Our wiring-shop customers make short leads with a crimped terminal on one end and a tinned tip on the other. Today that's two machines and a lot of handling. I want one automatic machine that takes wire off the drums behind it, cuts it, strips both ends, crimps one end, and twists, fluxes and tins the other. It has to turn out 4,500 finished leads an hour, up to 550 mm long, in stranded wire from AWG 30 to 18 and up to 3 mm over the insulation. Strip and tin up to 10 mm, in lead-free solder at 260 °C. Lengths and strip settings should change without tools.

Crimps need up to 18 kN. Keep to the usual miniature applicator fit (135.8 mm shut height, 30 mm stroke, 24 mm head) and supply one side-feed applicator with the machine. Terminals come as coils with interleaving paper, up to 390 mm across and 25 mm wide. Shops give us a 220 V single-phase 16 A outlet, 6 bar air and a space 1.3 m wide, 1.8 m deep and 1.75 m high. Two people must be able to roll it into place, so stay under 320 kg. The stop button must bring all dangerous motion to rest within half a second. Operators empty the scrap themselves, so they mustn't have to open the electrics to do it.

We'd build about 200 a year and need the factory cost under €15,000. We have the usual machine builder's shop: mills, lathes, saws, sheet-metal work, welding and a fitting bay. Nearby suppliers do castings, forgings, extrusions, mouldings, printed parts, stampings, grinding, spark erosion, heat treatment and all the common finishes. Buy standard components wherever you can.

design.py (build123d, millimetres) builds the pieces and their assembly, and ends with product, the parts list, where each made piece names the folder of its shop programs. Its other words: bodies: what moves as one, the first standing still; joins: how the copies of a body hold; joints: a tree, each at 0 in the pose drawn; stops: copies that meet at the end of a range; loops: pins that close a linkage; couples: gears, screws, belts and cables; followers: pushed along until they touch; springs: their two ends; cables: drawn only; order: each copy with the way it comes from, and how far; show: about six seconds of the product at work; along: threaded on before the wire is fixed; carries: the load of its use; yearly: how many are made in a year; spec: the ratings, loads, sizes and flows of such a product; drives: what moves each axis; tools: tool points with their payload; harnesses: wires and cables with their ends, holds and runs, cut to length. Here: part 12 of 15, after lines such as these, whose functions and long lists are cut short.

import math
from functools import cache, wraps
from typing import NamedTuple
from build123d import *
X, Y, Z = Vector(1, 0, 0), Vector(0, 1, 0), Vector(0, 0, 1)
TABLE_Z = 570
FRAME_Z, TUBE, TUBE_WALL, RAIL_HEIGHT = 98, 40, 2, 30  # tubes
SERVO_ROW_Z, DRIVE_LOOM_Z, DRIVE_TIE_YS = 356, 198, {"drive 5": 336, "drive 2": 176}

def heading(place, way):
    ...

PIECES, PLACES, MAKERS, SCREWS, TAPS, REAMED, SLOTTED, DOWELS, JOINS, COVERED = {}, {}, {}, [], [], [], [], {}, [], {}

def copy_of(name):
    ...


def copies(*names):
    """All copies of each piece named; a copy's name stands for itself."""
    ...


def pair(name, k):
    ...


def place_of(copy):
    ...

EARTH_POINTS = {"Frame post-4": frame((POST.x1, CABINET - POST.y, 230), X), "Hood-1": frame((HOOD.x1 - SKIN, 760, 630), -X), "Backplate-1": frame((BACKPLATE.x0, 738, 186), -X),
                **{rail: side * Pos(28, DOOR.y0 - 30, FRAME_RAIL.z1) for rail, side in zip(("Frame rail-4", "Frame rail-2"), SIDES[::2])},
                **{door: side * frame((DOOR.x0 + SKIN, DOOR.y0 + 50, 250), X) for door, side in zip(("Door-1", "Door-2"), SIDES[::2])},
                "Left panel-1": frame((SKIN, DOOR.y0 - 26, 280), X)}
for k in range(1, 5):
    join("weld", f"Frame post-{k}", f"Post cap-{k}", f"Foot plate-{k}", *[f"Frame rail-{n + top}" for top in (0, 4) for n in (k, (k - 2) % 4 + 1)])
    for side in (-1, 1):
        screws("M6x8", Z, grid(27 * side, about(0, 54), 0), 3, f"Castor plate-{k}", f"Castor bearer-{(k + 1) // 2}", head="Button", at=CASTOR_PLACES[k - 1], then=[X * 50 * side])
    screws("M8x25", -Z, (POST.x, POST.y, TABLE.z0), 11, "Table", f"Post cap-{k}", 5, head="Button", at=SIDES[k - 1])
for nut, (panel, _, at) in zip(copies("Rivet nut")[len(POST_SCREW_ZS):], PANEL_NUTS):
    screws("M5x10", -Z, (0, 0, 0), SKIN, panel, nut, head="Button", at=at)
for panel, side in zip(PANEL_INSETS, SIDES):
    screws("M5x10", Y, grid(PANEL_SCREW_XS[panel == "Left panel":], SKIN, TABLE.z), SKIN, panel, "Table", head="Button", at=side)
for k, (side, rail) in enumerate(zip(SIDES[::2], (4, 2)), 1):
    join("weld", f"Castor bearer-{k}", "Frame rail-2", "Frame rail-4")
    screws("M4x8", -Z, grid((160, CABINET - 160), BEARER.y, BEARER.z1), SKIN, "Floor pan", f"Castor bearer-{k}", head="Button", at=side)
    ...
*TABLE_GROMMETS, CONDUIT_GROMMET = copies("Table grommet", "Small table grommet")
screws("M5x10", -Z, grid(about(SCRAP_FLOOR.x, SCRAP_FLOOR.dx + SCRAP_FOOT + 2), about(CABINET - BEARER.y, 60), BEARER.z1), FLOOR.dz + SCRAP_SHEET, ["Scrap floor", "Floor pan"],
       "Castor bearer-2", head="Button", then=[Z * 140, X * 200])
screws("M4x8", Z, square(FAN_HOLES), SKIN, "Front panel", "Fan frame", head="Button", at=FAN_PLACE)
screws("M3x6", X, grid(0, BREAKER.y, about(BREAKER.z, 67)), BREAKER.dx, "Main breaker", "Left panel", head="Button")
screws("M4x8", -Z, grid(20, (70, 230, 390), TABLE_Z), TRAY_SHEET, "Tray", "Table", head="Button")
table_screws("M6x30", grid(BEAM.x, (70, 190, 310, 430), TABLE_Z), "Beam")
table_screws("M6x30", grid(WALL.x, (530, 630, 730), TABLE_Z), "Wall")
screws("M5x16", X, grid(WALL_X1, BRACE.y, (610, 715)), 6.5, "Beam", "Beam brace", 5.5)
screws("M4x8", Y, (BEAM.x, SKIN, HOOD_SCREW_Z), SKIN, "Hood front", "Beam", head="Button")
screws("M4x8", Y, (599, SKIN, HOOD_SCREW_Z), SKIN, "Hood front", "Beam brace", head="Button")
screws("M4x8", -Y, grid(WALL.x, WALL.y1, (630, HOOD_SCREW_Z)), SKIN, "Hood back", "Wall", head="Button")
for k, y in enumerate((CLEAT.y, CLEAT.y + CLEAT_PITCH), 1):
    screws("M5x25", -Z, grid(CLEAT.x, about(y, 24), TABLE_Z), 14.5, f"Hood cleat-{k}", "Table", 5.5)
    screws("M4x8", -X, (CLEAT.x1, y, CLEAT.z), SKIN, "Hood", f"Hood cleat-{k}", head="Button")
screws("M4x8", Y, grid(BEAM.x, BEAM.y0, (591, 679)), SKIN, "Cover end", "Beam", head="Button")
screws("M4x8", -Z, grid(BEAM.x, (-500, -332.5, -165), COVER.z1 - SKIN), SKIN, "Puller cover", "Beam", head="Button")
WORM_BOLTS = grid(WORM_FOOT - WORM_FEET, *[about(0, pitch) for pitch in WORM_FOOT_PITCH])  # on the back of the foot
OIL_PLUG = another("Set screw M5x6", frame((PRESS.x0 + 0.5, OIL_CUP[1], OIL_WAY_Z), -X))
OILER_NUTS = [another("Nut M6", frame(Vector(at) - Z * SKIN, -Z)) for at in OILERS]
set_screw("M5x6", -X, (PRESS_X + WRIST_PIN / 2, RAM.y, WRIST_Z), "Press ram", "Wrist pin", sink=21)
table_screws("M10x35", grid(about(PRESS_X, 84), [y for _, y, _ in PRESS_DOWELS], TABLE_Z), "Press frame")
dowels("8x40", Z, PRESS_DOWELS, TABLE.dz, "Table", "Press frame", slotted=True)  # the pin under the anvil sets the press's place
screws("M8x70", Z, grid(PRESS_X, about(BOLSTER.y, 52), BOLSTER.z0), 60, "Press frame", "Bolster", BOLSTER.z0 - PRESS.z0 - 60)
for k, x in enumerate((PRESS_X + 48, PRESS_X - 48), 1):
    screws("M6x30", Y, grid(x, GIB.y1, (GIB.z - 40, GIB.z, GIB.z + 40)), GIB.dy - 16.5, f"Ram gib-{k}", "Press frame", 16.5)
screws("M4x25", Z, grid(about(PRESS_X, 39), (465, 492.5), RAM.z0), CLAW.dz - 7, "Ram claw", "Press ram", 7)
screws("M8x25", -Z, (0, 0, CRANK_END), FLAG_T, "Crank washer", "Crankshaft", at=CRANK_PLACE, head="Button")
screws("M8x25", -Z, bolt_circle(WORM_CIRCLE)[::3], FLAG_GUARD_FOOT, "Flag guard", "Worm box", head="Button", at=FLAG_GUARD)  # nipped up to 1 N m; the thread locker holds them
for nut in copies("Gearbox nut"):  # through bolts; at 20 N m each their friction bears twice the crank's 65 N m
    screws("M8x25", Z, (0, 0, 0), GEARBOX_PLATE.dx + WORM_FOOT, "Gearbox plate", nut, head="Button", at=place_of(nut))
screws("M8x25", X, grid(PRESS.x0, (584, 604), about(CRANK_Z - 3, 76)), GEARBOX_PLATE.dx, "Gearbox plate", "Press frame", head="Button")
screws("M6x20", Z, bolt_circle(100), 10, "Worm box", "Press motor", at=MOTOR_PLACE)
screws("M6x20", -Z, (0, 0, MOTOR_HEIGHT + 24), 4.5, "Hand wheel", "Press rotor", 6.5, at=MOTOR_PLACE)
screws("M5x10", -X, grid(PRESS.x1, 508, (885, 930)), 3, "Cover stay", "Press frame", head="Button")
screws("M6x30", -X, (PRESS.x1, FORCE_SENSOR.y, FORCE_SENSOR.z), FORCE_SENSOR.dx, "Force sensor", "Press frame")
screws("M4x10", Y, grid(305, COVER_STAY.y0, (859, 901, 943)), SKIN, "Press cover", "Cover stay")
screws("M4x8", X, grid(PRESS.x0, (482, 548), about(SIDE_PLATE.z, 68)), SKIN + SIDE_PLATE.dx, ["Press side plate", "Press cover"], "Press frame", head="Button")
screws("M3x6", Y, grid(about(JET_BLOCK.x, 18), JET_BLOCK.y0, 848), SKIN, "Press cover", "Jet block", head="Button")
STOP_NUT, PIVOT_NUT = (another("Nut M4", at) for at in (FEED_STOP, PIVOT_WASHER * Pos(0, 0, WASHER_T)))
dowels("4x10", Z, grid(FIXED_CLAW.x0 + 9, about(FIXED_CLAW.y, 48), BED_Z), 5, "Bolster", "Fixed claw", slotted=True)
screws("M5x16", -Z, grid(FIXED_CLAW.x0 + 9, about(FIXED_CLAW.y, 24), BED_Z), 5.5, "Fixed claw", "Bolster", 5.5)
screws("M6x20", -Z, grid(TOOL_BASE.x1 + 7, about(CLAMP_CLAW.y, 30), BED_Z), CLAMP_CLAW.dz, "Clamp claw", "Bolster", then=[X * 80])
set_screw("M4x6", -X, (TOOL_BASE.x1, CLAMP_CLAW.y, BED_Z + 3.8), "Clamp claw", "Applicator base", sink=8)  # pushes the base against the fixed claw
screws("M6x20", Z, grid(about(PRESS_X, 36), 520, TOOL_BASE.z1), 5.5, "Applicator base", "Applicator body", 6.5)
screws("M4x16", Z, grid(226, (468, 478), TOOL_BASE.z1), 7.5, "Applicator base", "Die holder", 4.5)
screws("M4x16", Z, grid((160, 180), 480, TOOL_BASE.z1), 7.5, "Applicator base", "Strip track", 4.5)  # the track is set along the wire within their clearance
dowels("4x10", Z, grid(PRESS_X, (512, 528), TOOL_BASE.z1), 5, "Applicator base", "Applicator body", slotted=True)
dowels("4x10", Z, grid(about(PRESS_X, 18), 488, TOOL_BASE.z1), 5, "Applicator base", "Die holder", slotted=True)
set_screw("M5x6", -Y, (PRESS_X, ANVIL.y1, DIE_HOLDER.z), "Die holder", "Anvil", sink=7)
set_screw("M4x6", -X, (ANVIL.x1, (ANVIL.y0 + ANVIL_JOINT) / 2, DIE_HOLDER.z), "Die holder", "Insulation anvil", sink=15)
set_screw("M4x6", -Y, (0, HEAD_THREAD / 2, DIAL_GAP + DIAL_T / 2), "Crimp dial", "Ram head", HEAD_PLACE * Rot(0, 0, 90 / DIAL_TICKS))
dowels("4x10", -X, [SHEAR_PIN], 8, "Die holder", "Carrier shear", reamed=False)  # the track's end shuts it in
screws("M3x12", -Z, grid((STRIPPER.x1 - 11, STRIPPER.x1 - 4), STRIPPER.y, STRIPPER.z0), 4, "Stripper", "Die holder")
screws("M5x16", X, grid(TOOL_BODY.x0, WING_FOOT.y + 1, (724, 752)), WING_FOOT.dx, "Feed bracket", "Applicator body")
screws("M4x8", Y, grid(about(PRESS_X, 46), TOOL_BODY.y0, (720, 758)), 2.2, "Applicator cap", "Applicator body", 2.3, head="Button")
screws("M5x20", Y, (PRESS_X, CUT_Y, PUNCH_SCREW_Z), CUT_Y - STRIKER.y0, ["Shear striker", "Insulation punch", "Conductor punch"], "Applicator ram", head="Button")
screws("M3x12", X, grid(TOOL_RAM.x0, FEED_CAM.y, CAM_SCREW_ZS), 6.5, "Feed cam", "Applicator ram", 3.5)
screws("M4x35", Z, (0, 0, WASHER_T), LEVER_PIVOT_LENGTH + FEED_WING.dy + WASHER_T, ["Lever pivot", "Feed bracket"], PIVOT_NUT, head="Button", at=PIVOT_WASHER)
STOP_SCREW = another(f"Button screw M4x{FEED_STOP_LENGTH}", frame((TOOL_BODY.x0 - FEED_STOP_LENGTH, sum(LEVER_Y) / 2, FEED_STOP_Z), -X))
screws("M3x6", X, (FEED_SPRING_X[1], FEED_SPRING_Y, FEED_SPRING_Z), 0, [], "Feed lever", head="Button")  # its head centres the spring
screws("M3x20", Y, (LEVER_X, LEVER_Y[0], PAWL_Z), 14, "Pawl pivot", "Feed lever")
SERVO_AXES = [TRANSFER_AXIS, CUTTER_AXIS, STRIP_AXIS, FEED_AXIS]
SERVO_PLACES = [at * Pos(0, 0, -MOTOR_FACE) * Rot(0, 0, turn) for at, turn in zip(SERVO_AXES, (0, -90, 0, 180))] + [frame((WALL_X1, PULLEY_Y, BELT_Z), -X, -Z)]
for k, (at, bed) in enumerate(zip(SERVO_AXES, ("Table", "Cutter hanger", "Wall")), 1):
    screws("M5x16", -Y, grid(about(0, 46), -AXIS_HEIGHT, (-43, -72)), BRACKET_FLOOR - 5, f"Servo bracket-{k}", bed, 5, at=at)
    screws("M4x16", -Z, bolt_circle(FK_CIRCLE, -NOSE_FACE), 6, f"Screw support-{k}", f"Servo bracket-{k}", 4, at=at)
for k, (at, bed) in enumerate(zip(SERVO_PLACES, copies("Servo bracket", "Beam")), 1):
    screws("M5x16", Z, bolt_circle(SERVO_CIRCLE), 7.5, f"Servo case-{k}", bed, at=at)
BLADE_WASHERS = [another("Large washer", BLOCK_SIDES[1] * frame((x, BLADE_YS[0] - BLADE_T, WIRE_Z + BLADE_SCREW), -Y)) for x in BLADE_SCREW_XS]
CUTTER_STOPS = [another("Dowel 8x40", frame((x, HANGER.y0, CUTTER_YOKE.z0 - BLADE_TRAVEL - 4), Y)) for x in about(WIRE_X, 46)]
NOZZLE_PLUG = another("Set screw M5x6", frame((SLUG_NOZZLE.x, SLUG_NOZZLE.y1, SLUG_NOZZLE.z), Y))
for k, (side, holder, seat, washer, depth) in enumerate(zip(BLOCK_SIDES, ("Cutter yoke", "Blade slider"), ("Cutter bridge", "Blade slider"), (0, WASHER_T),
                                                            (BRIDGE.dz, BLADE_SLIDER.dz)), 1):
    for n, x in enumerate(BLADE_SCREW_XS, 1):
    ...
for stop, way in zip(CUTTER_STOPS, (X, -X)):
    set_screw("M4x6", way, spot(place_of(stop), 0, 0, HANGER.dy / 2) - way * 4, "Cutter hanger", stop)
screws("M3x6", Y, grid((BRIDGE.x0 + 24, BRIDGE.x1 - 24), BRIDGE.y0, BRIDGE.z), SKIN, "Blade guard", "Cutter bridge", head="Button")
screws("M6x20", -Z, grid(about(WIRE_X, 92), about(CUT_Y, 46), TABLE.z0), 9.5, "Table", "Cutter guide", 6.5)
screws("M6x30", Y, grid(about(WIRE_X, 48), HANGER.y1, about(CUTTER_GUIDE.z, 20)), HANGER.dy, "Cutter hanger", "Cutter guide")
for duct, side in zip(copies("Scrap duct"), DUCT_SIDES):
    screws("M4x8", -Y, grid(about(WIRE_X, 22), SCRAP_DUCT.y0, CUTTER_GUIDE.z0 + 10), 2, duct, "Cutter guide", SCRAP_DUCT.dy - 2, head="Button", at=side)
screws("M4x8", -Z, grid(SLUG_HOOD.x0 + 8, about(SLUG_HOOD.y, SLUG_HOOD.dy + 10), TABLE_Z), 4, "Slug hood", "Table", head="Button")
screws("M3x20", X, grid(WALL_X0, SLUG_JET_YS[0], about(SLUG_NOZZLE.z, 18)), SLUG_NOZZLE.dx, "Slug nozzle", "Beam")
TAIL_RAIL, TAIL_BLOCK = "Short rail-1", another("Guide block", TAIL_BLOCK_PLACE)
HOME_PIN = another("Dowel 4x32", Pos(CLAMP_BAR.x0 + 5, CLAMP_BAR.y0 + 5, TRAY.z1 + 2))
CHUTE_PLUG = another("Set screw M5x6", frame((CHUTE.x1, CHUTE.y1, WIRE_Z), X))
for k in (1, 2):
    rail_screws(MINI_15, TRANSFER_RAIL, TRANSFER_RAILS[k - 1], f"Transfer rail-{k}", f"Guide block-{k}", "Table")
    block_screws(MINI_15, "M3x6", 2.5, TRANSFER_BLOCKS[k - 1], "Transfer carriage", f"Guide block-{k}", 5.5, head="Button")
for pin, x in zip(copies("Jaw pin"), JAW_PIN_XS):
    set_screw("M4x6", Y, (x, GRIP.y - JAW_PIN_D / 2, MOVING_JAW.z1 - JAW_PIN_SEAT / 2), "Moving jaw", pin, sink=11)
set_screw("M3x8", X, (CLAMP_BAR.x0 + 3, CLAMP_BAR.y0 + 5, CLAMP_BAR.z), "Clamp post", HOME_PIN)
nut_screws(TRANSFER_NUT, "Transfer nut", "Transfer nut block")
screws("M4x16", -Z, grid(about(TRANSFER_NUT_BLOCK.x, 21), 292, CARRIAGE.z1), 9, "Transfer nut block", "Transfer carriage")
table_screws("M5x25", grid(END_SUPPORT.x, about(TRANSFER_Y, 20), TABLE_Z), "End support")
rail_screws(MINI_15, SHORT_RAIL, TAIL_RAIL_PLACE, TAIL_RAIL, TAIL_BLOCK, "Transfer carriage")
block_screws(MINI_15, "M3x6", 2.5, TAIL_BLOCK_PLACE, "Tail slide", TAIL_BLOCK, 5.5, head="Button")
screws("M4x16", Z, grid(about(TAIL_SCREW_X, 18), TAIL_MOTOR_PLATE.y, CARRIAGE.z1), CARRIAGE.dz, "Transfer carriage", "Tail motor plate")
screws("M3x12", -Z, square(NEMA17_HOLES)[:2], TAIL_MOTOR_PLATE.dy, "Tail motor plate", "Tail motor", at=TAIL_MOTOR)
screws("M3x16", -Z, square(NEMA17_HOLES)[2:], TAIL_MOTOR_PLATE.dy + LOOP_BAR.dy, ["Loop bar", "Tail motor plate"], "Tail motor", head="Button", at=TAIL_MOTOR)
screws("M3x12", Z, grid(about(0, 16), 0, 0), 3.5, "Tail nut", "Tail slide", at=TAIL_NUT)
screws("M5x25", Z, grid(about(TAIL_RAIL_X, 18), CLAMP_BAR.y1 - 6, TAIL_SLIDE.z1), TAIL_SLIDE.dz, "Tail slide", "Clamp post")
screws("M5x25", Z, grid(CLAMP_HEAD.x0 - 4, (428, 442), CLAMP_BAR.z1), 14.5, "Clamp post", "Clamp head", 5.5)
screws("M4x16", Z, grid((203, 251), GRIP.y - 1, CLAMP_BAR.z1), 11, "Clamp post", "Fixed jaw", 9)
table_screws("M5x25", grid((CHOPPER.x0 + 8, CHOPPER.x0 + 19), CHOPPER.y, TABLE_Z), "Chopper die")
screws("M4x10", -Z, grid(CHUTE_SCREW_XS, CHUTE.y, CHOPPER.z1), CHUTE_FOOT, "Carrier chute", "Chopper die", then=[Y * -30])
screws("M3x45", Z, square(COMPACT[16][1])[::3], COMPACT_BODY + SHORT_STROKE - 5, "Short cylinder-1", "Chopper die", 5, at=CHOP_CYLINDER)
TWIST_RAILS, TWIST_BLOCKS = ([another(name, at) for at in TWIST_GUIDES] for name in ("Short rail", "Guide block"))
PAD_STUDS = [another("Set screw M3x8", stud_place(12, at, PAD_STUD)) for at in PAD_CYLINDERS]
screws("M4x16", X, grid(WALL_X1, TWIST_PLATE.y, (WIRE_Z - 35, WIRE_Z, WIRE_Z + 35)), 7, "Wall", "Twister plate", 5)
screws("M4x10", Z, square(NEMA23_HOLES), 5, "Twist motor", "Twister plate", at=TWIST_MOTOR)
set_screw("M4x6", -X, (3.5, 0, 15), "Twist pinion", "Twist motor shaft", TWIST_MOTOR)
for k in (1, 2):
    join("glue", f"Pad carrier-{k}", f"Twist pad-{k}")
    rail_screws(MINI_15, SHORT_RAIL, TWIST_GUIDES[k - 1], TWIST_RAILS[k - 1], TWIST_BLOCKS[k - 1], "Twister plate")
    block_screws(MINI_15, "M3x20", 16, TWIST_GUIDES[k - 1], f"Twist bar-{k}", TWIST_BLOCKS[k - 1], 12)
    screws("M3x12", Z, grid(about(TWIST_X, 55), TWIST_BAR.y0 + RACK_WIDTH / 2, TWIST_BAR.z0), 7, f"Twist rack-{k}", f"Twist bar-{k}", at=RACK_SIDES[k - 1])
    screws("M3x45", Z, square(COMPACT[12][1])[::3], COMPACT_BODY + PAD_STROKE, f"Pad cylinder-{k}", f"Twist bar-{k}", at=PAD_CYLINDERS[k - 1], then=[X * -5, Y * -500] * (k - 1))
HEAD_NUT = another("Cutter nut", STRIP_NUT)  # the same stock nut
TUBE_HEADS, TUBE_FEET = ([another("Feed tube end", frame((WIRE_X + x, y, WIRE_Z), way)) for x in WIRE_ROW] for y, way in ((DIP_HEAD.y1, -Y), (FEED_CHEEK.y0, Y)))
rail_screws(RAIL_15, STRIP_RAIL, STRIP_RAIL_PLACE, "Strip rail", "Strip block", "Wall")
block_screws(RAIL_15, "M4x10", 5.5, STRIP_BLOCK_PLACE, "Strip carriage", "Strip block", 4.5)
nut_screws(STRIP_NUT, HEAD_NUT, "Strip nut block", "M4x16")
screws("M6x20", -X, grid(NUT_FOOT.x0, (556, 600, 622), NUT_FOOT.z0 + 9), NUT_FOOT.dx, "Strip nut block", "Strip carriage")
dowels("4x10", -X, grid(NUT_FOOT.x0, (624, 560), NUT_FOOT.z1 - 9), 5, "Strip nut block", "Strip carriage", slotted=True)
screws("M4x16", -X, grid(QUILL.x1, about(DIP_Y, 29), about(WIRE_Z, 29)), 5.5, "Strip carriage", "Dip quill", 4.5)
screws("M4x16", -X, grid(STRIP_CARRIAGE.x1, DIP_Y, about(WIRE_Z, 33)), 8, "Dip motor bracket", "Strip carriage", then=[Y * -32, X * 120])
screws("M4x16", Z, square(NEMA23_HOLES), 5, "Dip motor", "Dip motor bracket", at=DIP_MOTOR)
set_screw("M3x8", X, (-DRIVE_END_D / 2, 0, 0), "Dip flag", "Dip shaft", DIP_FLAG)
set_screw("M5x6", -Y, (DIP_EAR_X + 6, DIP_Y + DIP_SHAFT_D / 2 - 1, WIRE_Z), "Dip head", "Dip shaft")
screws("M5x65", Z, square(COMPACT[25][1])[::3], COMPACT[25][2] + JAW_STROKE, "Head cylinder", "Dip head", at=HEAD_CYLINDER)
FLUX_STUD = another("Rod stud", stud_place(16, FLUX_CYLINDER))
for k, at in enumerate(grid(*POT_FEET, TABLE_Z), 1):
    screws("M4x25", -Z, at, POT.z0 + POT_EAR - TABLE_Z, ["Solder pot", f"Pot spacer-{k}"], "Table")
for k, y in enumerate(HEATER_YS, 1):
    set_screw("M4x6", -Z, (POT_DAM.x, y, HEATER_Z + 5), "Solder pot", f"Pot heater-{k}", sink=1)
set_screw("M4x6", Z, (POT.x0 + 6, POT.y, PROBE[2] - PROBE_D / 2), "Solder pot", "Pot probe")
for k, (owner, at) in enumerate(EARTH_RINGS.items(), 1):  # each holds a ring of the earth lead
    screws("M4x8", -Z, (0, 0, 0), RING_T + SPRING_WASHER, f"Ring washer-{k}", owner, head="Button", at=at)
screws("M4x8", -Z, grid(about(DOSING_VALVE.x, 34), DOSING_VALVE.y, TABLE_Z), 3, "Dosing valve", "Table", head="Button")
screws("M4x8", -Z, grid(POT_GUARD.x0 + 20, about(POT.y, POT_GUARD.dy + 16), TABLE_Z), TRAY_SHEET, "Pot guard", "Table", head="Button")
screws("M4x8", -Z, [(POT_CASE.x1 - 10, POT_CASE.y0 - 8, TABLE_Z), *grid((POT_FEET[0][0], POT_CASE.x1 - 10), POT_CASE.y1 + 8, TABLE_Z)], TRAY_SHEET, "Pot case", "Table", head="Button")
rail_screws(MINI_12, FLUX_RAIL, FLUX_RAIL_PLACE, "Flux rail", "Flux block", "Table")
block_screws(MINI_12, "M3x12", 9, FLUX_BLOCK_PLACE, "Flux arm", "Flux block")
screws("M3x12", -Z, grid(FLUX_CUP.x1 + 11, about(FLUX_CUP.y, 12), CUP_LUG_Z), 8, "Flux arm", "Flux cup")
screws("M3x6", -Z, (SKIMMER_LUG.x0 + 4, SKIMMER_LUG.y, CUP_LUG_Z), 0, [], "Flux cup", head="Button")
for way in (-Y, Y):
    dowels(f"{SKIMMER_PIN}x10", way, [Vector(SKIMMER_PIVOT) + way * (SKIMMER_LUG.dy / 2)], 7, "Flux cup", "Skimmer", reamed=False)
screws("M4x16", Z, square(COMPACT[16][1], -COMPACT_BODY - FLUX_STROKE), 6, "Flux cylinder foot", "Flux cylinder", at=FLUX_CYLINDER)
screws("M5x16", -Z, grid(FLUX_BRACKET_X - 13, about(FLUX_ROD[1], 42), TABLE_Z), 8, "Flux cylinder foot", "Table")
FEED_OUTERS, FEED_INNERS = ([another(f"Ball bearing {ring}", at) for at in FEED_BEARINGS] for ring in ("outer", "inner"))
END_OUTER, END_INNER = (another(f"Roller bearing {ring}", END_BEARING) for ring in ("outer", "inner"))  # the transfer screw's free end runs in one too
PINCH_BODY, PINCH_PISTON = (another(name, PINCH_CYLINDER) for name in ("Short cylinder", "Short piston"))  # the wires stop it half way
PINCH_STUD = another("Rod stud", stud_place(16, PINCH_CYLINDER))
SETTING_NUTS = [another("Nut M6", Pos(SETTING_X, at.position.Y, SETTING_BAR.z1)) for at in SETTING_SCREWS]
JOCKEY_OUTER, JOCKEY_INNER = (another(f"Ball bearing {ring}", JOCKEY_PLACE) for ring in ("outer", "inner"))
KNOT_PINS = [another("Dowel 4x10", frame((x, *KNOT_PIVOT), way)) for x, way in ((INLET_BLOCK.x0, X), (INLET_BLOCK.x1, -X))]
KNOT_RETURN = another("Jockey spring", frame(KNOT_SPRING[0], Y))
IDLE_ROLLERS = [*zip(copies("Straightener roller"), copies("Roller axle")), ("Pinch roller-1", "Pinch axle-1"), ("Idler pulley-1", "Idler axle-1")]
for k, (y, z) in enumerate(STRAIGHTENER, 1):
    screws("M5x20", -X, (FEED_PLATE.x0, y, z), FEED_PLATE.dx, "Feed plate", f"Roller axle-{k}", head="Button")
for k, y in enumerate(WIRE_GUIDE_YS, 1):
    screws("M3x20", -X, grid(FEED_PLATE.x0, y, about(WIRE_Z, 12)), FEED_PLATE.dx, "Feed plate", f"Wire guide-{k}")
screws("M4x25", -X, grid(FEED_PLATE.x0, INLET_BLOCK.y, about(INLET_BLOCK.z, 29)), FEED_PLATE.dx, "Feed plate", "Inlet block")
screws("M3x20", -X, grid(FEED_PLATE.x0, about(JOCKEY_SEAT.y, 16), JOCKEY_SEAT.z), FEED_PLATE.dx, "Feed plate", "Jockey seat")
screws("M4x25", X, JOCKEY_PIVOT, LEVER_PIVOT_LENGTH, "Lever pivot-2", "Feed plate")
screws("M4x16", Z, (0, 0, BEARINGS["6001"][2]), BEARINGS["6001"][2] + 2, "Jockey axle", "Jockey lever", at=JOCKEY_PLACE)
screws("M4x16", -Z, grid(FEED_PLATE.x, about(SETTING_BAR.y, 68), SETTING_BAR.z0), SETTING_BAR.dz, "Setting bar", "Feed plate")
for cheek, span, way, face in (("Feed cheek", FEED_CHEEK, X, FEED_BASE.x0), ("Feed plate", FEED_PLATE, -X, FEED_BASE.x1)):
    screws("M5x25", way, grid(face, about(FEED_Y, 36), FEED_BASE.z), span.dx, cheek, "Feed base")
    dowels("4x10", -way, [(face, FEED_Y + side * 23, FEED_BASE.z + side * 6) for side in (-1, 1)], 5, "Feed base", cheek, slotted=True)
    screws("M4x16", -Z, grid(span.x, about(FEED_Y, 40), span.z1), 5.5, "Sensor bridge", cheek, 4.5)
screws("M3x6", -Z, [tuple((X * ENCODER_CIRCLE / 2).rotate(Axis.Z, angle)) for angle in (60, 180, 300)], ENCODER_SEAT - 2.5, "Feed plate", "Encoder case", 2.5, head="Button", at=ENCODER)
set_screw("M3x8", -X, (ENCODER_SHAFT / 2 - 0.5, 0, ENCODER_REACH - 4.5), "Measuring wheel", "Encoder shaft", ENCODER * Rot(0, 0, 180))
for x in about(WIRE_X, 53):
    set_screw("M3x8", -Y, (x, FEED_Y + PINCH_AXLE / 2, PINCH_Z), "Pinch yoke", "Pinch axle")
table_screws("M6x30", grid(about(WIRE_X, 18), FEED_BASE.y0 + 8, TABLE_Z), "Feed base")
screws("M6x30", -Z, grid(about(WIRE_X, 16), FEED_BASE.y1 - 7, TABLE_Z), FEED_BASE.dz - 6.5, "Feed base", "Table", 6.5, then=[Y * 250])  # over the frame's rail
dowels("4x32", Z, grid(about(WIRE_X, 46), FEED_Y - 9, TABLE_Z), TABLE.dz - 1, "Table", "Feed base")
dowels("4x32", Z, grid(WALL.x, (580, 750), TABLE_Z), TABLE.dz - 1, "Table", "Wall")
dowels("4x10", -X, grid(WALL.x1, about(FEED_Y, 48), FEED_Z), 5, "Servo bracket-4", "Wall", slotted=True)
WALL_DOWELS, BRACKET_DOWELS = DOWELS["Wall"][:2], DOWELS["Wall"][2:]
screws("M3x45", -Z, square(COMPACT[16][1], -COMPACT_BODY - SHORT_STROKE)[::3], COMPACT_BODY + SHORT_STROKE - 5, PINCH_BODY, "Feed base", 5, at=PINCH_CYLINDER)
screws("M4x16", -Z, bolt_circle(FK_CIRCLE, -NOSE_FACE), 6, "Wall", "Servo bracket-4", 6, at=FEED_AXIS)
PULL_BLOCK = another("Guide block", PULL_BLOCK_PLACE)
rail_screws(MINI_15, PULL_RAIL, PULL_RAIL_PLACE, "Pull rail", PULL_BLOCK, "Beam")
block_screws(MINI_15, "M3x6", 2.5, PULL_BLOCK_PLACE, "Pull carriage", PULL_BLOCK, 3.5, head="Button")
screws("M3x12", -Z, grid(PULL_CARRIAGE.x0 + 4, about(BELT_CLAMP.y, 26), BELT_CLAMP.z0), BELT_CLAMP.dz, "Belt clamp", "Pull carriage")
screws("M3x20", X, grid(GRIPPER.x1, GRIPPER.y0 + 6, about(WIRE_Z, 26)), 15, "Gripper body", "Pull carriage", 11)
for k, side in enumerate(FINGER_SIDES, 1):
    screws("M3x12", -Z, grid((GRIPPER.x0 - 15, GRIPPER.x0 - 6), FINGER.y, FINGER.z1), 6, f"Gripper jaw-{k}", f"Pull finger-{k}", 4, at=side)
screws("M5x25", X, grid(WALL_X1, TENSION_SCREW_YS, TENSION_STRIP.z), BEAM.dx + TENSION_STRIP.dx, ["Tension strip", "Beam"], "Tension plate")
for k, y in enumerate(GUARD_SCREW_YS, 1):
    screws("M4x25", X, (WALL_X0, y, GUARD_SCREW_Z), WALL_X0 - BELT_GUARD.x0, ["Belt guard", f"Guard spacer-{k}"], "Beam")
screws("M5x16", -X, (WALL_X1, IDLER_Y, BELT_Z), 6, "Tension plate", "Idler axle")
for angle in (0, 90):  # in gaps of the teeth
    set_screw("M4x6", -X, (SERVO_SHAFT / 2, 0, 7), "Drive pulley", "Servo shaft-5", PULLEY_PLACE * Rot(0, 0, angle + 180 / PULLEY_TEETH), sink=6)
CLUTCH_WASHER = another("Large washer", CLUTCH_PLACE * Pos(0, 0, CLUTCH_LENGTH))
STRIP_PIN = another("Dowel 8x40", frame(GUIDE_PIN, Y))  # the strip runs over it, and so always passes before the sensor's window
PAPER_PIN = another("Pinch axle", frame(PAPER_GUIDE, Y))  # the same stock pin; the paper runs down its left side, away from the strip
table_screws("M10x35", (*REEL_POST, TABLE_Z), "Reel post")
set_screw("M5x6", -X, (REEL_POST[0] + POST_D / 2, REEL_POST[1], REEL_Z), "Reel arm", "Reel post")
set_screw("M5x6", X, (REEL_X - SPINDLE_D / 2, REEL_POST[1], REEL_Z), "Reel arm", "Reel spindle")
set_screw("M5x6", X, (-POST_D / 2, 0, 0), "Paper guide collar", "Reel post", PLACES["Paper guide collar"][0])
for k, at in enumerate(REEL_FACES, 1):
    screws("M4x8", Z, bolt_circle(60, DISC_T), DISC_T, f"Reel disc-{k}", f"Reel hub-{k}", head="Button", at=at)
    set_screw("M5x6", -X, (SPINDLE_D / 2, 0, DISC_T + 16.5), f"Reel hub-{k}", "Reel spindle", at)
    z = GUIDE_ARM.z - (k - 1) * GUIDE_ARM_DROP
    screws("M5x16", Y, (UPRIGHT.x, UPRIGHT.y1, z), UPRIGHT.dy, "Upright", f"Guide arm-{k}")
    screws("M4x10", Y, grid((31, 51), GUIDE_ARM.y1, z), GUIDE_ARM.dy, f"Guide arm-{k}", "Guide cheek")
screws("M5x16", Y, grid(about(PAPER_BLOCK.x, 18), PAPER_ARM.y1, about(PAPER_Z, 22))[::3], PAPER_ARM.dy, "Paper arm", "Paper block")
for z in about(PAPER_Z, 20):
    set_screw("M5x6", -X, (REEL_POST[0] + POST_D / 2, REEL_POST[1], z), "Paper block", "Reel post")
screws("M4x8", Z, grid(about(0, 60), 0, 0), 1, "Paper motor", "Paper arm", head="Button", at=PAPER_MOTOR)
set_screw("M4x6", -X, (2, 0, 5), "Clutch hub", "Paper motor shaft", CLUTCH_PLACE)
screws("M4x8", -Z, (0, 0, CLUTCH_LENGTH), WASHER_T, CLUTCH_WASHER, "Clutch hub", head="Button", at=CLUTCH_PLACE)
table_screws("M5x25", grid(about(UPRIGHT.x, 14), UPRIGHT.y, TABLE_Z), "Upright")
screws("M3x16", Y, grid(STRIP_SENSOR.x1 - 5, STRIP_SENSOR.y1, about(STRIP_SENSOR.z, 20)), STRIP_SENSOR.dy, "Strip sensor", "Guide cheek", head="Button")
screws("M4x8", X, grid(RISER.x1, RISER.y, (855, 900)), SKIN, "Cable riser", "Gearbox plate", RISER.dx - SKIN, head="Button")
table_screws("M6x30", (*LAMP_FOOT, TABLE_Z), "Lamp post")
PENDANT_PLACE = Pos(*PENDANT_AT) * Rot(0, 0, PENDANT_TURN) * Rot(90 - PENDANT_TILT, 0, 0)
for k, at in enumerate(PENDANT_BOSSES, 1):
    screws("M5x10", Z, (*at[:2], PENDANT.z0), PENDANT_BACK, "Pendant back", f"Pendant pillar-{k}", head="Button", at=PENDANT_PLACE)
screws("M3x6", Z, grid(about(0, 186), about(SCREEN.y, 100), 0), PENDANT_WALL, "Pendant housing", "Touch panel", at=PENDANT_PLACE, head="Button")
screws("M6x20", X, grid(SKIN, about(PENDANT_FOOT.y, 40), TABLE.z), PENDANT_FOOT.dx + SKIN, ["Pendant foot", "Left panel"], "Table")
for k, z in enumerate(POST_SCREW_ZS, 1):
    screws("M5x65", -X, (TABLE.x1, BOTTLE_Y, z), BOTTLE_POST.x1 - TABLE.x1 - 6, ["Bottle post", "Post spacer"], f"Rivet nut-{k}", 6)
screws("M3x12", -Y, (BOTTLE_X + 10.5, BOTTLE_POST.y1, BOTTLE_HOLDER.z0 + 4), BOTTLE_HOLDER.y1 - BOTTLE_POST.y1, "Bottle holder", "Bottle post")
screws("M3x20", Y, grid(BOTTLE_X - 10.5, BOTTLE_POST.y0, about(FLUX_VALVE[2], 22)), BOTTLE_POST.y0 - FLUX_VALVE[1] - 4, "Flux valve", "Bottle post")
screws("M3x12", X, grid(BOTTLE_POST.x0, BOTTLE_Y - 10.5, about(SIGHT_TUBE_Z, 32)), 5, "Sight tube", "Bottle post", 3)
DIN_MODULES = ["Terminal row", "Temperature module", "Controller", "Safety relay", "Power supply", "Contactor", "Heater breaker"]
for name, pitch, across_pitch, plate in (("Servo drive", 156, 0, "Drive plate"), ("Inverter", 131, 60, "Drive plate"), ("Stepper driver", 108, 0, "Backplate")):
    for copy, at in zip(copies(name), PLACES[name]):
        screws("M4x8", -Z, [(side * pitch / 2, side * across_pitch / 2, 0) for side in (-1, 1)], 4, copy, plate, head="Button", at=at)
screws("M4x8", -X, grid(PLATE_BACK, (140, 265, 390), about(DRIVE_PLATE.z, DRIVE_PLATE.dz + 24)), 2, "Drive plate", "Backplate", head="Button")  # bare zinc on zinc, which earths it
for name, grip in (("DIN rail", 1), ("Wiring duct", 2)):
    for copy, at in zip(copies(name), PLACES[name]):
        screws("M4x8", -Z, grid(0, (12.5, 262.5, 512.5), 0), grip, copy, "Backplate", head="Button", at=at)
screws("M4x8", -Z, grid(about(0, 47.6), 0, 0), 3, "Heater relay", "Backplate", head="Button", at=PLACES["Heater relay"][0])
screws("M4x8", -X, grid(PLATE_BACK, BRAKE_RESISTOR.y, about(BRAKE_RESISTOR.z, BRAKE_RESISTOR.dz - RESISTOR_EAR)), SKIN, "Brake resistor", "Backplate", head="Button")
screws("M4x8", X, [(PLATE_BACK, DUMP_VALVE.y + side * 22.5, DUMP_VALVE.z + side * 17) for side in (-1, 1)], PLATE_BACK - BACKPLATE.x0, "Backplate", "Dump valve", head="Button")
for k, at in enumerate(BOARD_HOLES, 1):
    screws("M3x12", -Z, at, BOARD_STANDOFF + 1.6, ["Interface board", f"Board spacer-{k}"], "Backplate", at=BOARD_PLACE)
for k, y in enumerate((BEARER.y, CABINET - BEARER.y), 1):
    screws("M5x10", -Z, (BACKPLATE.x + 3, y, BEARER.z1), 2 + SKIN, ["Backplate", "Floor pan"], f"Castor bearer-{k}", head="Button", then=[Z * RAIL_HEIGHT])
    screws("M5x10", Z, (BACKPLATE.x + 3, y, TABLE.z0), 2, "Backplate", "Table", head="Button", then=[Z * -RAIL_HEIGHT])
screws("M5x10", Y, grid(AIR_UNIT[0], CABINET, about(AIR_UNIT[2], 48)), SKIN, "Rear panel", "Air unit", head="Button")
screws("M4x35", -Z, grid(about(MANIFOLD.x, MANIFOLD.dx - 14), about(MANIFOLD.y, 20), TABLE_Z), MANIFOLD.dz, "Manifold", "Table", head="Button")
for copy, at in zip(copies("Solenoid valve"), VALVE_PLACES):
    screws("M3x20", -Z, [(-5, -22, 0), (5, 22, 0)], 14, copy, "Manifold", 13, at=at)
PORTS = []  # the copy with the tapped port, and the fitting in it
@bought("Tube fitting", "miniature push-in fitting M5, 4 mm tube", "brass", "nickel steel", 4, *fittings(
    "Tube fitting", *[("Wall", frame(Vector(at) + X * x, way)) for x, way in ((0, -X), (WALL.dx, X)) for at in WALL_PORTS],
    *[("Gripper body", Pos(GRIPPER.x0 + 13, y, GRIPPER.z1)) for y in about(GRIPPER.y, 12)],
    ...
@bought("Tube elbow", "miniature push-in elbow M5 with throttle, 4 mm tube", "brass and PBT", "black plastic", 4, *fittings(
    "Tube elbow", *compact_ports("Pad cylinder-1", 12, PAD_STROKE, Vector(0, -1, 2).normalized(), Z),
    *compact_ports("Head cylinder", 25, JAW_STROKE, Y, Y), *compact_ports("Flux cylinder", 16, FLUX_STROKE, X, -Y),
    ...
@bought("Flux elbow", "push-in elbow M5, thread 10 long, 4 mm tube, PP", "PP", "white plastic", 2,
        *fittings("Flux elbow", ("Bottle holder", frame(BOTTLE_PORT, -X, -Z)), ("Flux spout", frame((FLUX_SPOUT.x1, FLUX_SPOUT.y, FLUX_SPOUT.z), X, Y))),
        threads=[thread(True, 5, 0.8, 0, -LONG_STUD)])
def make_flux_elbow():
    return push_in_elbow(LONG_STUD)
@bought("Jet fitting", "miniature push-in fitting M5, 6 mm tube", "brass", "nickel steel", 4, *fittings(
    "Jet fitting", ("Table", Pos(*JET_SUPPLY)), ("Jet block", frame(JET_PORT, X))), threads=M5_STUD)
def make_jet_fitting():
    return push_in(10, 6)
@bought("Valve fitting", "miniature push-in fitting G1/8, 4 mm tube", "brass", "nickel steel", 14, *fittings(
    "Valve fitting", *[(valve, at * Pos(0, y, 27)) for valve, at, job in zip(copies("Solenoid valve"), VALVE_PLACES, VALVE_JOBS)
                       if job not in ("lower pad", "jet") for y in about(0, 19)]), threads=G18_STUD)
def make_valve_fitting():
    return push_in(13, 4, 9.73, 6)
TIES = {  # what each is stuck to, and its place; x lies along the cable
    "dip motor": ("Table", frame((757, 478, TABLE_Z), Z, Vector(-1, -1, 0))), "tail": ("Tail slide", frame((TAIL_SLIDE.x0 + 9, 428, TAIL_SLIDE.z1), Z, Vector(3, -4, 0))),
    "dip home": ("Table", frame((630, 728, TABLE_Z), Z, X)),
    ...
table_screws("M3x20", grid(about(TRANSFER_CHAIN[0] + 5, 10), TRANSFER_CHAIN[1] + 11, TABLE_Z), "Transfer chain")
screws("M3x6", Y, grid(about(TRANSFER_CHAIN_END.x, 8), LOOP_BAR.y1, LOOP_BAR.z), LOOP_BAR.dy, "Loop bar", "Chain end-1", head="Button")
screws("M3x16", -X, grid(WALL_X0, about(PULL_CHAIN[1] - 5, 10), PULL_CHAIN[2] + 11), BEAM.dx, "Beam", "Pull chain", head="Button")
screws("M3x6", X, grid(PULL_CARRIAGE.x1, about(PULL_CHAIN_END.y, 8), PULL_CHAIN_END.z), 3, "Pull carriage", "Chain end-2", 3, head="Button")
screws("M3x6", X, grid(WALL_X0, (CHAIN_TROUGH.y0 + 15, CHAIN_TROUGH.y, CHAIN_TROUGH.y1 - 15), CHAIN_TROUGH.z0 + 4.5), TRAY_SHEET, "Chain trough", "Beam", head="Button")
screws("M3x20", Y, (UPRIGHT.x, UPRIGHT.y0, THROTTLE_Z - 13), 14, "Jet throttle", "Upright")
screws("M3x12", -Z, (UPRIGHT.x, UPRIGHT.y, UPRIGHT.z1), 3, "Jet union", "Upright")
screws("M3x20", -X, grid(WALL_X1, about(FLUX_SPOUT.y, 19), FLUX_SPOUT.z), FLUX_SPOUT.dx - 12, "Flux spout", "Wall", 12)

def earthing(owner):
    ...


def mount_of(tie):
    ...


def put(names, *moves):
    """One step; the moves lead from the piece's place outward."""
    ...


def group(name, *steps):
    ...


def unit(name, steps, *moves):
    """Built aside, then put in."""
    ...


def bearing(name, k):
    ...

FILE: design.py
def with_screws(steps, groups=None, driven=None):
    """The steps, with each screw driven as soon as all that it holds is there."""
    groups, driven, there, out = {} if groups is None else groups, set() if driven is None else driven, set(), []
    for step in steps:
        if "group" in step:
            inner, groups["@" + step["group"]] = with_screws(step["steps"], groups, driven)
            out.append({**step, "steps": inner})
            continue
        out.append(step)
        there.update(c for name in step["put"] for c in groups.get(name, [name]))
        rounds = {}
        for s in SCREWS:
            if s.copy not in driven and there.issuperset([s.into, *s.through]):
                driven.add(s.copy)
                moves = tuple(tuple(round(v, 3) + 0 for v in m) for m in (s.way * -(s.length + s.sink + 1), *s.then))
                rounds.setdefault((moves, COVERED.get(s.copy)), []).append(s.copy)
        out += [{**put(names, *map(Vector, moves)), **({"aside": {aside[0]: list(aside[1])}} if aside else {})} for (moves, aside), names in rounds.items()]
    return out, there


def servo_steps(k):
    back = heading(SERVO_PLACES[k - 1], -Z)
    return [put(f"Servo coupling-{k}", back * 70), put([f"Servo case-{k}", f"Servo shaft-{k}"], back * 40)]


def piped(owner, *more):
    """A piece with the fittings screwed into its ports."""
    return [put([owner, *more]), *[put(fitting, heading(place_of(fitting), Z) * 20) for copy, fitting in PORTS if copy == copy_of(owner)]]


def screw_set(k, screw_and_nuts, housing, way):
    """A ball screw with its nut's housing, support, bracket, coupling and motor."""
    back = heading(SERVO_AXES[k - 1], -Z)
    return [put(screw_and_nuts), put(housing, way), put([f"Screw support-{k}", f"Support sleeve-{k}"], back * 60),
            put(f"Servo bracket-{k}", back * 60), *servo_steps(k)]


def roller_steps(k):
    return [put(IDLE_ROLLERS[k - 1][0]), put(bearing("Roller", 2 * k - 1), X * -20), put(bearing("Roller", 2 * k), X * 20)]


def blade_steps(k, way, carrier):
    return [put(f"Blade block-{k}"), put(DOWELS[carrier], way * -20), put(DOWELS[f"Cut blade-{k}"], Y * -40),
            put(f"Cut blade-{k}", way * 30), put(f"Strip blade-{2 * k - 1}", way * 30), put(f"Strip blade-{2 * k}", way * 30)]


def twist_bar_steps(k, out):
    return [put(f"Twist bar-{k}"), put(f"Twist rack-{k}", out * -20)]


def sensor_steps(k):
    return [put(f"{name}-{k}", heading(place_of(f"Position sensor-{k}"), -Z) * 35) for name in ("Position sensor", "Sensor nut")]


def earth_steps(*owners):
    return [put(copy, heading(EARTH_POINTS[owner], Z) * 40) for owner in owners for copy in earthing(owner)]


def door_steps(k, out):
    leaf = [put(f"Door-{k}"), put(pair("Magnet stud", k), out * -30), *earth_steps(f"Door-{k}"),
            put(f"Switch spacer-{k + 2}", out * -30), put(f"Door magnet-{k}", out * -30), put(pair("Nut M4", k), out * -30),
            put([f"Lock case-{k}", f"Lock handle-{k}"], out * 40), put(f"Door pivot-{k}", Z * -20), put(f"Door pivot-{k + 2}", Z * 20)]
    return [*unit(f"door {k}", leaf, out * 300), put(f"Lock tongue-{k}", out * -TUBE)]


FACE = heading(PENDANT_PLACE, Z)
OVER_THE_SILL, PAST_THE_KEEPER = (X * -70, Z * RAIL_HEIGHT, X * -280), (X * -190, Y * -10, X * -160)
HANGING_MOUNTS, FLOOR_MOUNTS, PLATE_MOUNTS, FRONT_MOUNTS, REAR_MOUNTS = (
    [mount_of(tie) for tie, (on, at) in TIES.items() if on == owner and at.position.Z < TABLE_Z] for owner in ("Table", "Floor pan", "Backplate", "Front panel", "Rear panel"))
STEPS = [
    # Frame
    put("Frame post-1"), put(["Frame rail-1", "Frame rail-5"], Y * -60), put("Frame post-2", X * 60), put(["Frame rail-2", "Frame rail-6"], X * 60),
    put("Frame post-3", Y * 60), put(["Frame rail-3", "Frame rail-7"], Y * 60), put("Frame post-4", X * -60), put(["Frame rail-4", "Frame rail-8"], X * -60),
    put("Post cap", Z * 40), put("Foot plate", Z * -40), put("Castor bearer", Z * -40), put("Door keeper-1", X * -40), put("Door keeper-2", X * 40),
    *earth_steps("Frame post-4", "Frame rail-4", "Frame rail-2"), *[put(nut, heading(place_of(nut), Z) * 20) for nut in copies("Rivet nut")],
    *[put(f"{name}-{k}", out * 40) for k, out in ((1, -X), (2, X)) for name in ("Switch spacer", "Door switch")],
    *[put([f"Castor {part}-{k}" for part in ("plate", "fork", "wheel")], Z * -40) for k in range(1, 5)],
    *[step for k in range(1, 5) for step in unit(f"foot {k}", [put([f"Levelling foot-{k}", f"Foot pad-{k}"]), put(f"Foot nut-{k}", Z * 80)], Z * -80)],
    put("Floor pan", Z * 500), put(FLOOR_MOUNTS, Z * 500),
    put("Backplate", Z * 500), *earth_steps("Backplate-1"), put(["Drive plate", "Brake resistor", *PLATE_MOUNTS], X * 60), put([mount_of(name) for name in DRIVE_TIE_YS], X * 60),
    *unit("dump valve", [put("Dump valve"), *[put(copy, heading(place_of(copy), Z) * 20) for copy in ("Supply fitting-3", "Supply fitting-4", "Silencer-3", "Pressure switch-1")]], X * 60),
    *unit("scrap case", [put("Scrap floor"), put("Scrap case", Z * 20)], Z * 10, X * 120, Y * -60, Z * 490),
    # Table and cutter
    *unit("table", [
        *piped("Table"), put([*TABLE_GROMMETS, *DOWELS["Press frame"], *WALL_DOWELS], Z * 40),
        *unit("cutter guide", [put("Cutter guide"), put(copies("Cutter bush")[:2], Z * -30), put(copies("Cutter bush")[2:4], Z * 30)], Z * -50),
        *unit("cutter drive", [*screw_set(2, ["Cutter screw", *pair("Cutter nut", 1)], "Cutter yoke", Z * -120),
                               put("Cutter hanger", Y * -30), put(CUTTER_STOPS, Y * -50), put("Cutter rod", Z * 200)], Z * -240),
        put("Scrap duct-1", Y * 60), put("Scrap duct-2", X * -60), put(HANGING_MOUNTS, Z * -30)], Z * 350),
    *unit("lower blades", [*blade_steps(2, Z, "Blade slider"), put(BLADE_WASHERS, Y * -20),
                           *unit("slider", [put("Blade slider"), put(copies("Cutter bush")[4:6], Z * -30), put(copies("Cutter bush")[6:], Z * 30)], Z * -30)], Z * 160),
    put("Screw shield-1", Z * 3, Y * 60, Z * 200), put("Screw shield-2", Z * 3, Y * -60, Z * 200), put("Slug hood", Z * 200),
    *unit("upper blades", [*blade_steps(1, -Z, "Cutter bridge"), put("Cutter bridge", Z * 30), put("Blade guard", Y * -20)], Z * 60),
    # Wall, with twister and dipper
    *unit("wall", [*piped("Wall"), put("Flux spout", X * 30), put("Flux elbow-2", X * 20)], Z * 260),
    put("Pot blanket", Z * 30, X * -30, Z * 230), put(["Pot spacer", "Ring washer-2", "Dosing valve"], Z * 260),
    *unit("pot", [put("Solder pot"), put(["Pot heater", "Pot probe", "Pot cut-out", "Earth pillar"], X * -120), put("Ring washer-1", X * -20)], Z * 30, X * -30, Z * 230),
    put("Pot case", Z * 60, X * -30, Z * 200),
    put(["Flux rail", "Flux block"], X * 300),
    *unit("flux cup", [put("Flux arm"), put("Flux cup", Z * -20)], X * 200),
    *unit("flux cylinder", [*piped("Flux cylinder", "Flux piston"), put(FLUX_STUD, X * -20), put("Flux switch", Y * 10), put("Flux cylinder foot", X * 40)], X * 200),
    put("Skimmer", Z * 220), *[put(pin, way * 9, Z * 20, X * -60, Z * 200) for pin, way in zip(DOWELS["Skimmer"], (-Y, Y))], put("Dross pan", Z * 220),
    *unit("twister", [put("Twister plate"), put(["Twist motor", "Twist motor shaft"], Y * -40), put("Twist pinion", Y * 30), *sensor_steps(2),
                      *[put(guide, Y * 40) for guide in zip(TWIST_RAILS, TWIST_BLOCKS)],
                      *unit("upper bar", twist_bar_steps(1, Z), Y * 40), *unit("lower bar", twist_bar_steps(2, -Z), Y * 40)], X * 400),
    *[step for k, out in ((1, Z), (2, -Z)) for step in (
        *unit(f"pad {k}", [put(f"Pad carrier-{k}"), put(f"Twist pad-{k}", out * -10)], out * -8, X * -500),
        *unit(f"pad cylinder {k}", [*piped(f"Pad cylinder-{k}", f"Pad piston-{k}"), put(PAD_STUDS[k - 1], out * -20)], out * 14, X * -500))],
    put(["Strip rail", "Strip block"], X * 300),
    *unit("dip spindle", [put("Dip quill"), put(bearing("Ball", 1), X * 90), put("Quill spacer", X * 90), put(bearing("Ball", 2), X * 20), put("Dip shaft", X * -130),
                          put("Dip circlip", X * 50), put("Strip carriage", X * 60)], X * 350),
    *unit("dip bracket", [put("Dip motor bracket"), *sensor_steps(3)], X * 250), put("Dip flag", X * 250), put("Dip coupling", X * 250), put(["Dip motor", "Dip motor shaft"], X * 250),
    *unit("dip head", [put("Dip head"), put("Guide tube", Y * -20), put(TUBE_HEADS, Y * 20), put("Head jaw", Z * 30),
                       *unit("head cylinder", [*piped("Head cylinder", "Head piston"), put("Head stud", Z * -20)], Z * 30)], X * -500),
    *unit("strip drive", [group("nut block", put("Strip nut block"), put(DOWELS["Strip carriage"], X * -30)), *screw_set(3, ["Strip screw", HEAD_NUT], "@nut block", Y * -120)], X * 300),

    # Feeder
    *unit("feeder", [
        put("Feed base"), put(DOWELS["Feed cheek"], X * -20), put(DOWELS["Feed plate"], X * 20),
        *unit("pinch cylinder", [*piped(PINCH_BODY, PINCH_PISTON), put(PINCH_STUD, Z * 20)], Z * 30),
        *unit("pinch", [put("Pinch yoke"), *unit("pinch roller", [*roller_steps(6), put("Pinch tyre", X * -60), put("Pinch axle-1", X * -90)], Z * 40)], Z * 30),
        *unit("feed plate", [put("Feed plate"), put([FEED_OUTERS[1], FEED_INNERS[1]], X * -20), put("Feed roller", X * -110), put("Wire guide", X * -90), put(TUBE_FEET, Y * -20),
                             put(["Encoder case", "Encoder shaft"], X * 30), put("Measuring wheel", X * -70),
                             *[step for k in range(1, 6) for step in unit(f"roller {k}", [*roller_steps(k), put(f"Roller axle-{k}", X * 60), put(f"Roller circlip-{k}", X * -10)], X * -90)],
                             put("Setting bar", Z * 20), *[step for k in (1, 2) for step in unit(f"setting screw {k}", [put(f"Setting screw-{k}"), put(SETTING_NUTS[k - 1], Z * -30)], Z * 40)],
                             *unit("jockey", [put("Jockey axle"), put([JOCKEY_OUTER, JOCKEY_INNER], X * 20), put("Jockey lever", X * 20)], X * -70), put("Lever pivot-2", X * -30),
                             put("Jockey spring-1", Z * -40), put("Jockey seat", Z * -30),
                             *unit("knot detector", [put("Inlet block"), *sensor_steps(4), put(KNOT_RETURN, Y * 30),
                                                     put("Knot plate", Y * 30), put(KNOT_PINS[0], X * -20), put(KNOT_PINS[1], X * 20), put("Shoulder screw-3", Y * 30)], X * -80)], X * 100),
        *unit("feed cheek", [put("Feed cheek"), put([FEED_OUTERS[0], FEED_INNERS[0]], X * 20)], X * -40), put("Sensor bridge", Z * 20), put("Wire sensor", Z * 30),
                             put("Sensor nut-6", Z * 50)], X * -60, Z * 260),
    put(DOWELS["Feed base"], Z * -70, Y * 100), *unit("feed servo bracket", [put("Servo bracket-4"), put(BRACKET_DOWELS, X * -20)], X * 300), *servo_steps(4),
    # Beam, transfer and puller
    *unit("beam", [*piped("Beam"), put("Beam brace", X * 30), put("Chain trough", X * -30), put("Pull chain", Z * 12, X * -30),
                   put(["Pull rail", PULL_BLOCK, "Buffer-2", "Buffer-3", "Buffer-4"], X * -30), put(["Servo case-5", "Servo shaft-5"], X * 40), put("Drive pulley", X * -30),
                   *unit("tensioner", [put("Tension plate"), put("Idler axle", X * -20)], X * 40), put("Tension strip", X * -30),
                   *unit("idler", roller_steps(7), X * -30), {"put": ["Pull belt-1"], "in_place": "wound"},
                   *unit("gripper", [*piped("Gripper body", "Gripper jaw"), put("Pull finger", X * -60), put("Pull carriage", X * 30), put("Chain end-2", X * 30)], X * -60),
                   put(["Belt clamp", "Guard spacer"], X * -100), put("Belt guard", X * -100),
                   *unit("slug nozzle", [put("Slug nozzle"), put(NOZZLE_PLUG, Y * 20)], X * -30)], Y * -40, Z * 260),
    put("Transfer chain", X * -60, Z * 20, X * -150, Z * 240),
    *[put([f"Transfer rail-{k}", f"Guide block-{k}"], Z * 20, X * -550) for k in (1, 2)],
    *unit("carriage", [put("Transfer carriage"), put("Tail motor plate", Z * 30)], X * -10, Z * 260), put(["Tail motor", "Tail screw"], Y * -80),
    *unit("loop bar", [put("Loop bar"), put("Chain end-1", Y * 20)], Z * 260),
    *unit("transfer screw", [put(["Transfer screw", "Transfer nut"]), put("Transfer nut block", X * -120),
                             *unit("end support", [put("End support"), put([END_OUTER, END_INNER], X * 20), put("Buffer-1", X * 20)], X * -30)], X * -600),
    *unit("transfer bracket", [put("Servo bracket-1"), put(["Screw support-1", "Support sleeve-1"], X * -40)], X * 300), *servo_steps(1),
    put([TAIL_RAIL, TAIL_BLOCK], Z * 260),
    *unit("tail slide", [put("Tail slide"), put("Tail nut", Y * 80), put("Clamp post", Z * 30), put("Tie mount-2", X * -80), put(["Fixed jaw", HOME_PIN], Z * 30)], Y * 60),
    *unit("clamp head", [put("Clamp head"), put("Jaw bush", Z * -90), *unit("jaw", [put("Moving jaw"), put("Jaw pin", Z * 20)], Z * -100), put("Push rod", Z * 100),
                         *unit("clamp cylinder", piped("Clamp cylinder", "Clamp piston"), Z * 60)], Z * 160),
    *unit("chute", [*piped("Carrier chute"), put(CHUTE_PLUG, X * 20), *sensor_steps(1), put("Chopper die", Z * -20),
                    *unit("chopper", [*piped("Short cylinder-1", "Short piston-1"), put("Rod stud-1", X * 20), put("Chopper knife", X * 20)], X * -50)], Z * 260), put("Lamp post", Z * 260),
    # Press
    *unit("press", [
        put("Press frame"), put("Main bearing", Y * -70), put("Rear bearing", Y * 100), put(OIL_PLUG, X * -20),
        *unit("bolster", [put("Bolster"), put(DOWELS["Fixed claw"], Z * 30), put("Fixed claw", Z * 30)], Y * -100),
        put("Main thrust washer", Y * -70), put("Crankshaft", Y * -260), put("Thrust washer", Y * 110), put("Crank key", Z * 60),
        *unit("ram", [put("Press ram"), *unit("link", [put("Press link"), put(["Link bearing", "Wrist bush"], Y * 30)], Z * 120), put("Wrist pin", Y * -70), put("Ram claw", Z * -20)], Y * -80),
        put("Ram gib-1", X * 50), put("Ram gib-2", X * -50),
        *unit("press drive", [put(["Worm box", "Worm wheel hub", "Worm"]), put(["Press motor", "Press rotor"], Z * 60), put("Hand wheel", Z * 40)], Y * 140),
        put("Crank washer", Y * 70), put("Flag guard", Y * 70),
        *unit("gearbox plate", [put("Gearbox plate"), put("Top sensor", X * -40), put("Sensor nut-5", X * 40)], X * -50),
        *[put(f"Gearbox nut-{k}", Z * math.copysign(20, z)) for k, (*_, z) in enumerate(WORM_BOLTS, 1)],
        put(["Cover stay", "Force sensor"], X * 70),
        *unit("applicator", [
            put("Applicator base"), put([*DOWELS["Applicator body"], *DOWELS["Die holder"], "Shear spring", "Lifter spring"], Z * 30),
            *unit("dies", [put("Die holder"), put("Anvil", Z * 30), put("Insulation anvil", Z * 30), put("Carrier shear", Z * 30), put(DOWELS["Carrier shear"], X * -20), put("Stripper", Z * 30),
                           put("Wire lifter", Z * -30)], Z * 30),
            put("Strip track", X * -4, Z * 40), put("Drag plate", Z * 20), put("Drag spring", Z * 20), put(pair("Shoulder screw", 1), Z * 40),
            *unit("tool head", [put("Applicator body"), put("Feed bracket", X * -20),
                                *unit("tool ram", [put("Applicator ram"), put("Conductor punch", Y * -30), put("Insulation punch", Y * -30), put("Insulation cam", Y * -30),
                                                   put("Shear striker", Y * -30), put("Wire presser", Y * -30),
                                                   put("Feed cam", X * -20), *unit("dial", [put("Ram head"), put("Crimp dial", Z * -40)], Z * 40),
                                                   put(["Detent body", "Detent ball"], Y * 20), put("Dial lock", Y * -20)], Z * 70),
                                put("Applicator cap", Y * -20),
                                *unit("feed lever", [put("Feed lever"), *unit("stop screw", [put(STOP_SCREW), put(STOP_NUT, X * 30)], X * -30),
                                                     put("Pawl spring", Y * -20), put("Feed pawl", Y * -20), put("Pawl pivot", Y * -30)], X * -12, Y * -50),
                                put("Lever pivot-1", Y * -40), put("Large washer-1", Y * 40), put(PIVOT_NUT, Y * 40),
                                put("Feed spring", X * -50), put("Feed spring screw", X * -20)], Z * 60)], Y * -110),
        put("Clamp claw", X * 60),
        *unit("press cover", [put("Press cover"), put("Press cover top", Z * 20), put(["Grommet-3", "Oiler"], Z * 20), put(OILER_NUTS, Z * -20), put("Sight pane", Y * -20),
                              *unit("jet block", piped("Jet block"), Z * -40), put("Jet pipe", Y * -20), put("Jet nozzle", Z * -20)], Y * -160),
        put("Press side plate", X * -50), put("Oil cup", Z * 250), put("Cable riser", X * -60)], Z * 300),
    put(["Work lamp", "Lamp bezel"], Z * 500),
    # Reel stand
    *unit("strip guide", [put("Guide cheek"), put(["Strip ramp", STRIP_PIN], Y * 20), put("Strip sensor", Y * -20), put("Guide arm", Y * -30), put("Upright", Y * -20),
                          put(["Jet throttle", "Jet union"], Y * -30)], Z * 620),
    *unit("reel stand", [put("Reel post"), put("Paper block", Z * 540), put("Paper guide collar", Z * 400), put("Reel arm", Z * 50), put("Reel spindle", Y * -50),
                         *unit("paper wheel", [put("Paper arm"), put(["Paper motor", "Paper motor shaft"], Y * 30), put("Clutch hub", Y * -40)], Y * -50),
                         *[step for k, way in ((2, Y), (1, -Y)) for step in unit(f"reel disc {k}", [put(f"Reel disc-{k}"), put(f"Reel hub-{k}", way * 20)], Y * -220)],
                         put("Spindle cap", Y * -30)], Z * 620),
    put(PAPER_PIN, Y * -100), *[put(name, Y * -50, X * -250) for name in ("Paper wheel", "Clutch spring", CLUTCH_WASHER)],
    # Electrics and air
    put("Tie bar", X * 300), *[put(mount, heading(place_of(mount), Z) * 20) for mount in copies("Tie mount")[2:] if place_of(mount).position.Z >= TABLE_Z],
    put(["Servo drive", "Inverter"], X * 520), put(["DIN rail", "Board spacer"], X * -350), put("Stepper driver", X * -150, Z * -20, X * -200),
    put("Wiring duct-1", *OVER_THE_SILL), put("Wiring duct-2", *PAST_THE_KEEPER), put("Interface board", X * -350),
    *[put(name, Y * -800) for name in DIN_MODULES], put("Heater relay", X * -350),
    *unit("manifold", [put("Manifold"), put(["Supply fitting-1", "Silencer-1", "Silencer-2"], X * -20)], Z * 300),
    put("Solenoid valve", Z * 300), put("Valve plug", Z * 300), put(["Valve fitting", "Twin fitting", "Triple fitting"], Z * 300), put(["Hood cleat", "Tie mount-1"], Z * 300),
    put("Duct cover-1", *OVER_THE_SILL), put("Duct cover-2", *PAST_THE_KEEPER), put("Pot guard", Z * 55, Y * 20, Z * 200),
    # Panels, doors, pendant, bottle and covers
    *door_steps(1, -X), *door_steps(2, X),
    *unit("front panel", [put("Front panel"), put(["Grommet-1", "Drain tap"], Y * -20),
                          *[put(mount, heading(place_of(mount), Z) * 20) for mount in FRONT_MOUNTS]], Y * -12, X * 900), put(["Fan frame", "Fan rotor"], Y * 60),
    *unit("rear panel", [put("Rear panel"), put(["Air unit", "Mains gland", "Grommet-2"], Y * 30), put(["Gland nut", *REAR_MOUNTS], Y * -20), put("Supply fitting-2", X * -20)], Y * 12, X * 900),
    put("Scrap bin", Y * 440),
    put("Right panel", X * 60), *unit("left panel", [put("Left panel"), *earth_steps("Left panel-1"), put("Inlet filter", X * 40)], X * -300),
    put(CONDUIT_GROMMET, X * -300), put(["Main breaker", "Breaker toggle", "Breaker window"], X * -300),
    *unit("tray", [put("Tray"), put("Tray rim", Z * 100), put("Apron", Z * -100), put("Apron side", Z * 100)], Y * -1100),
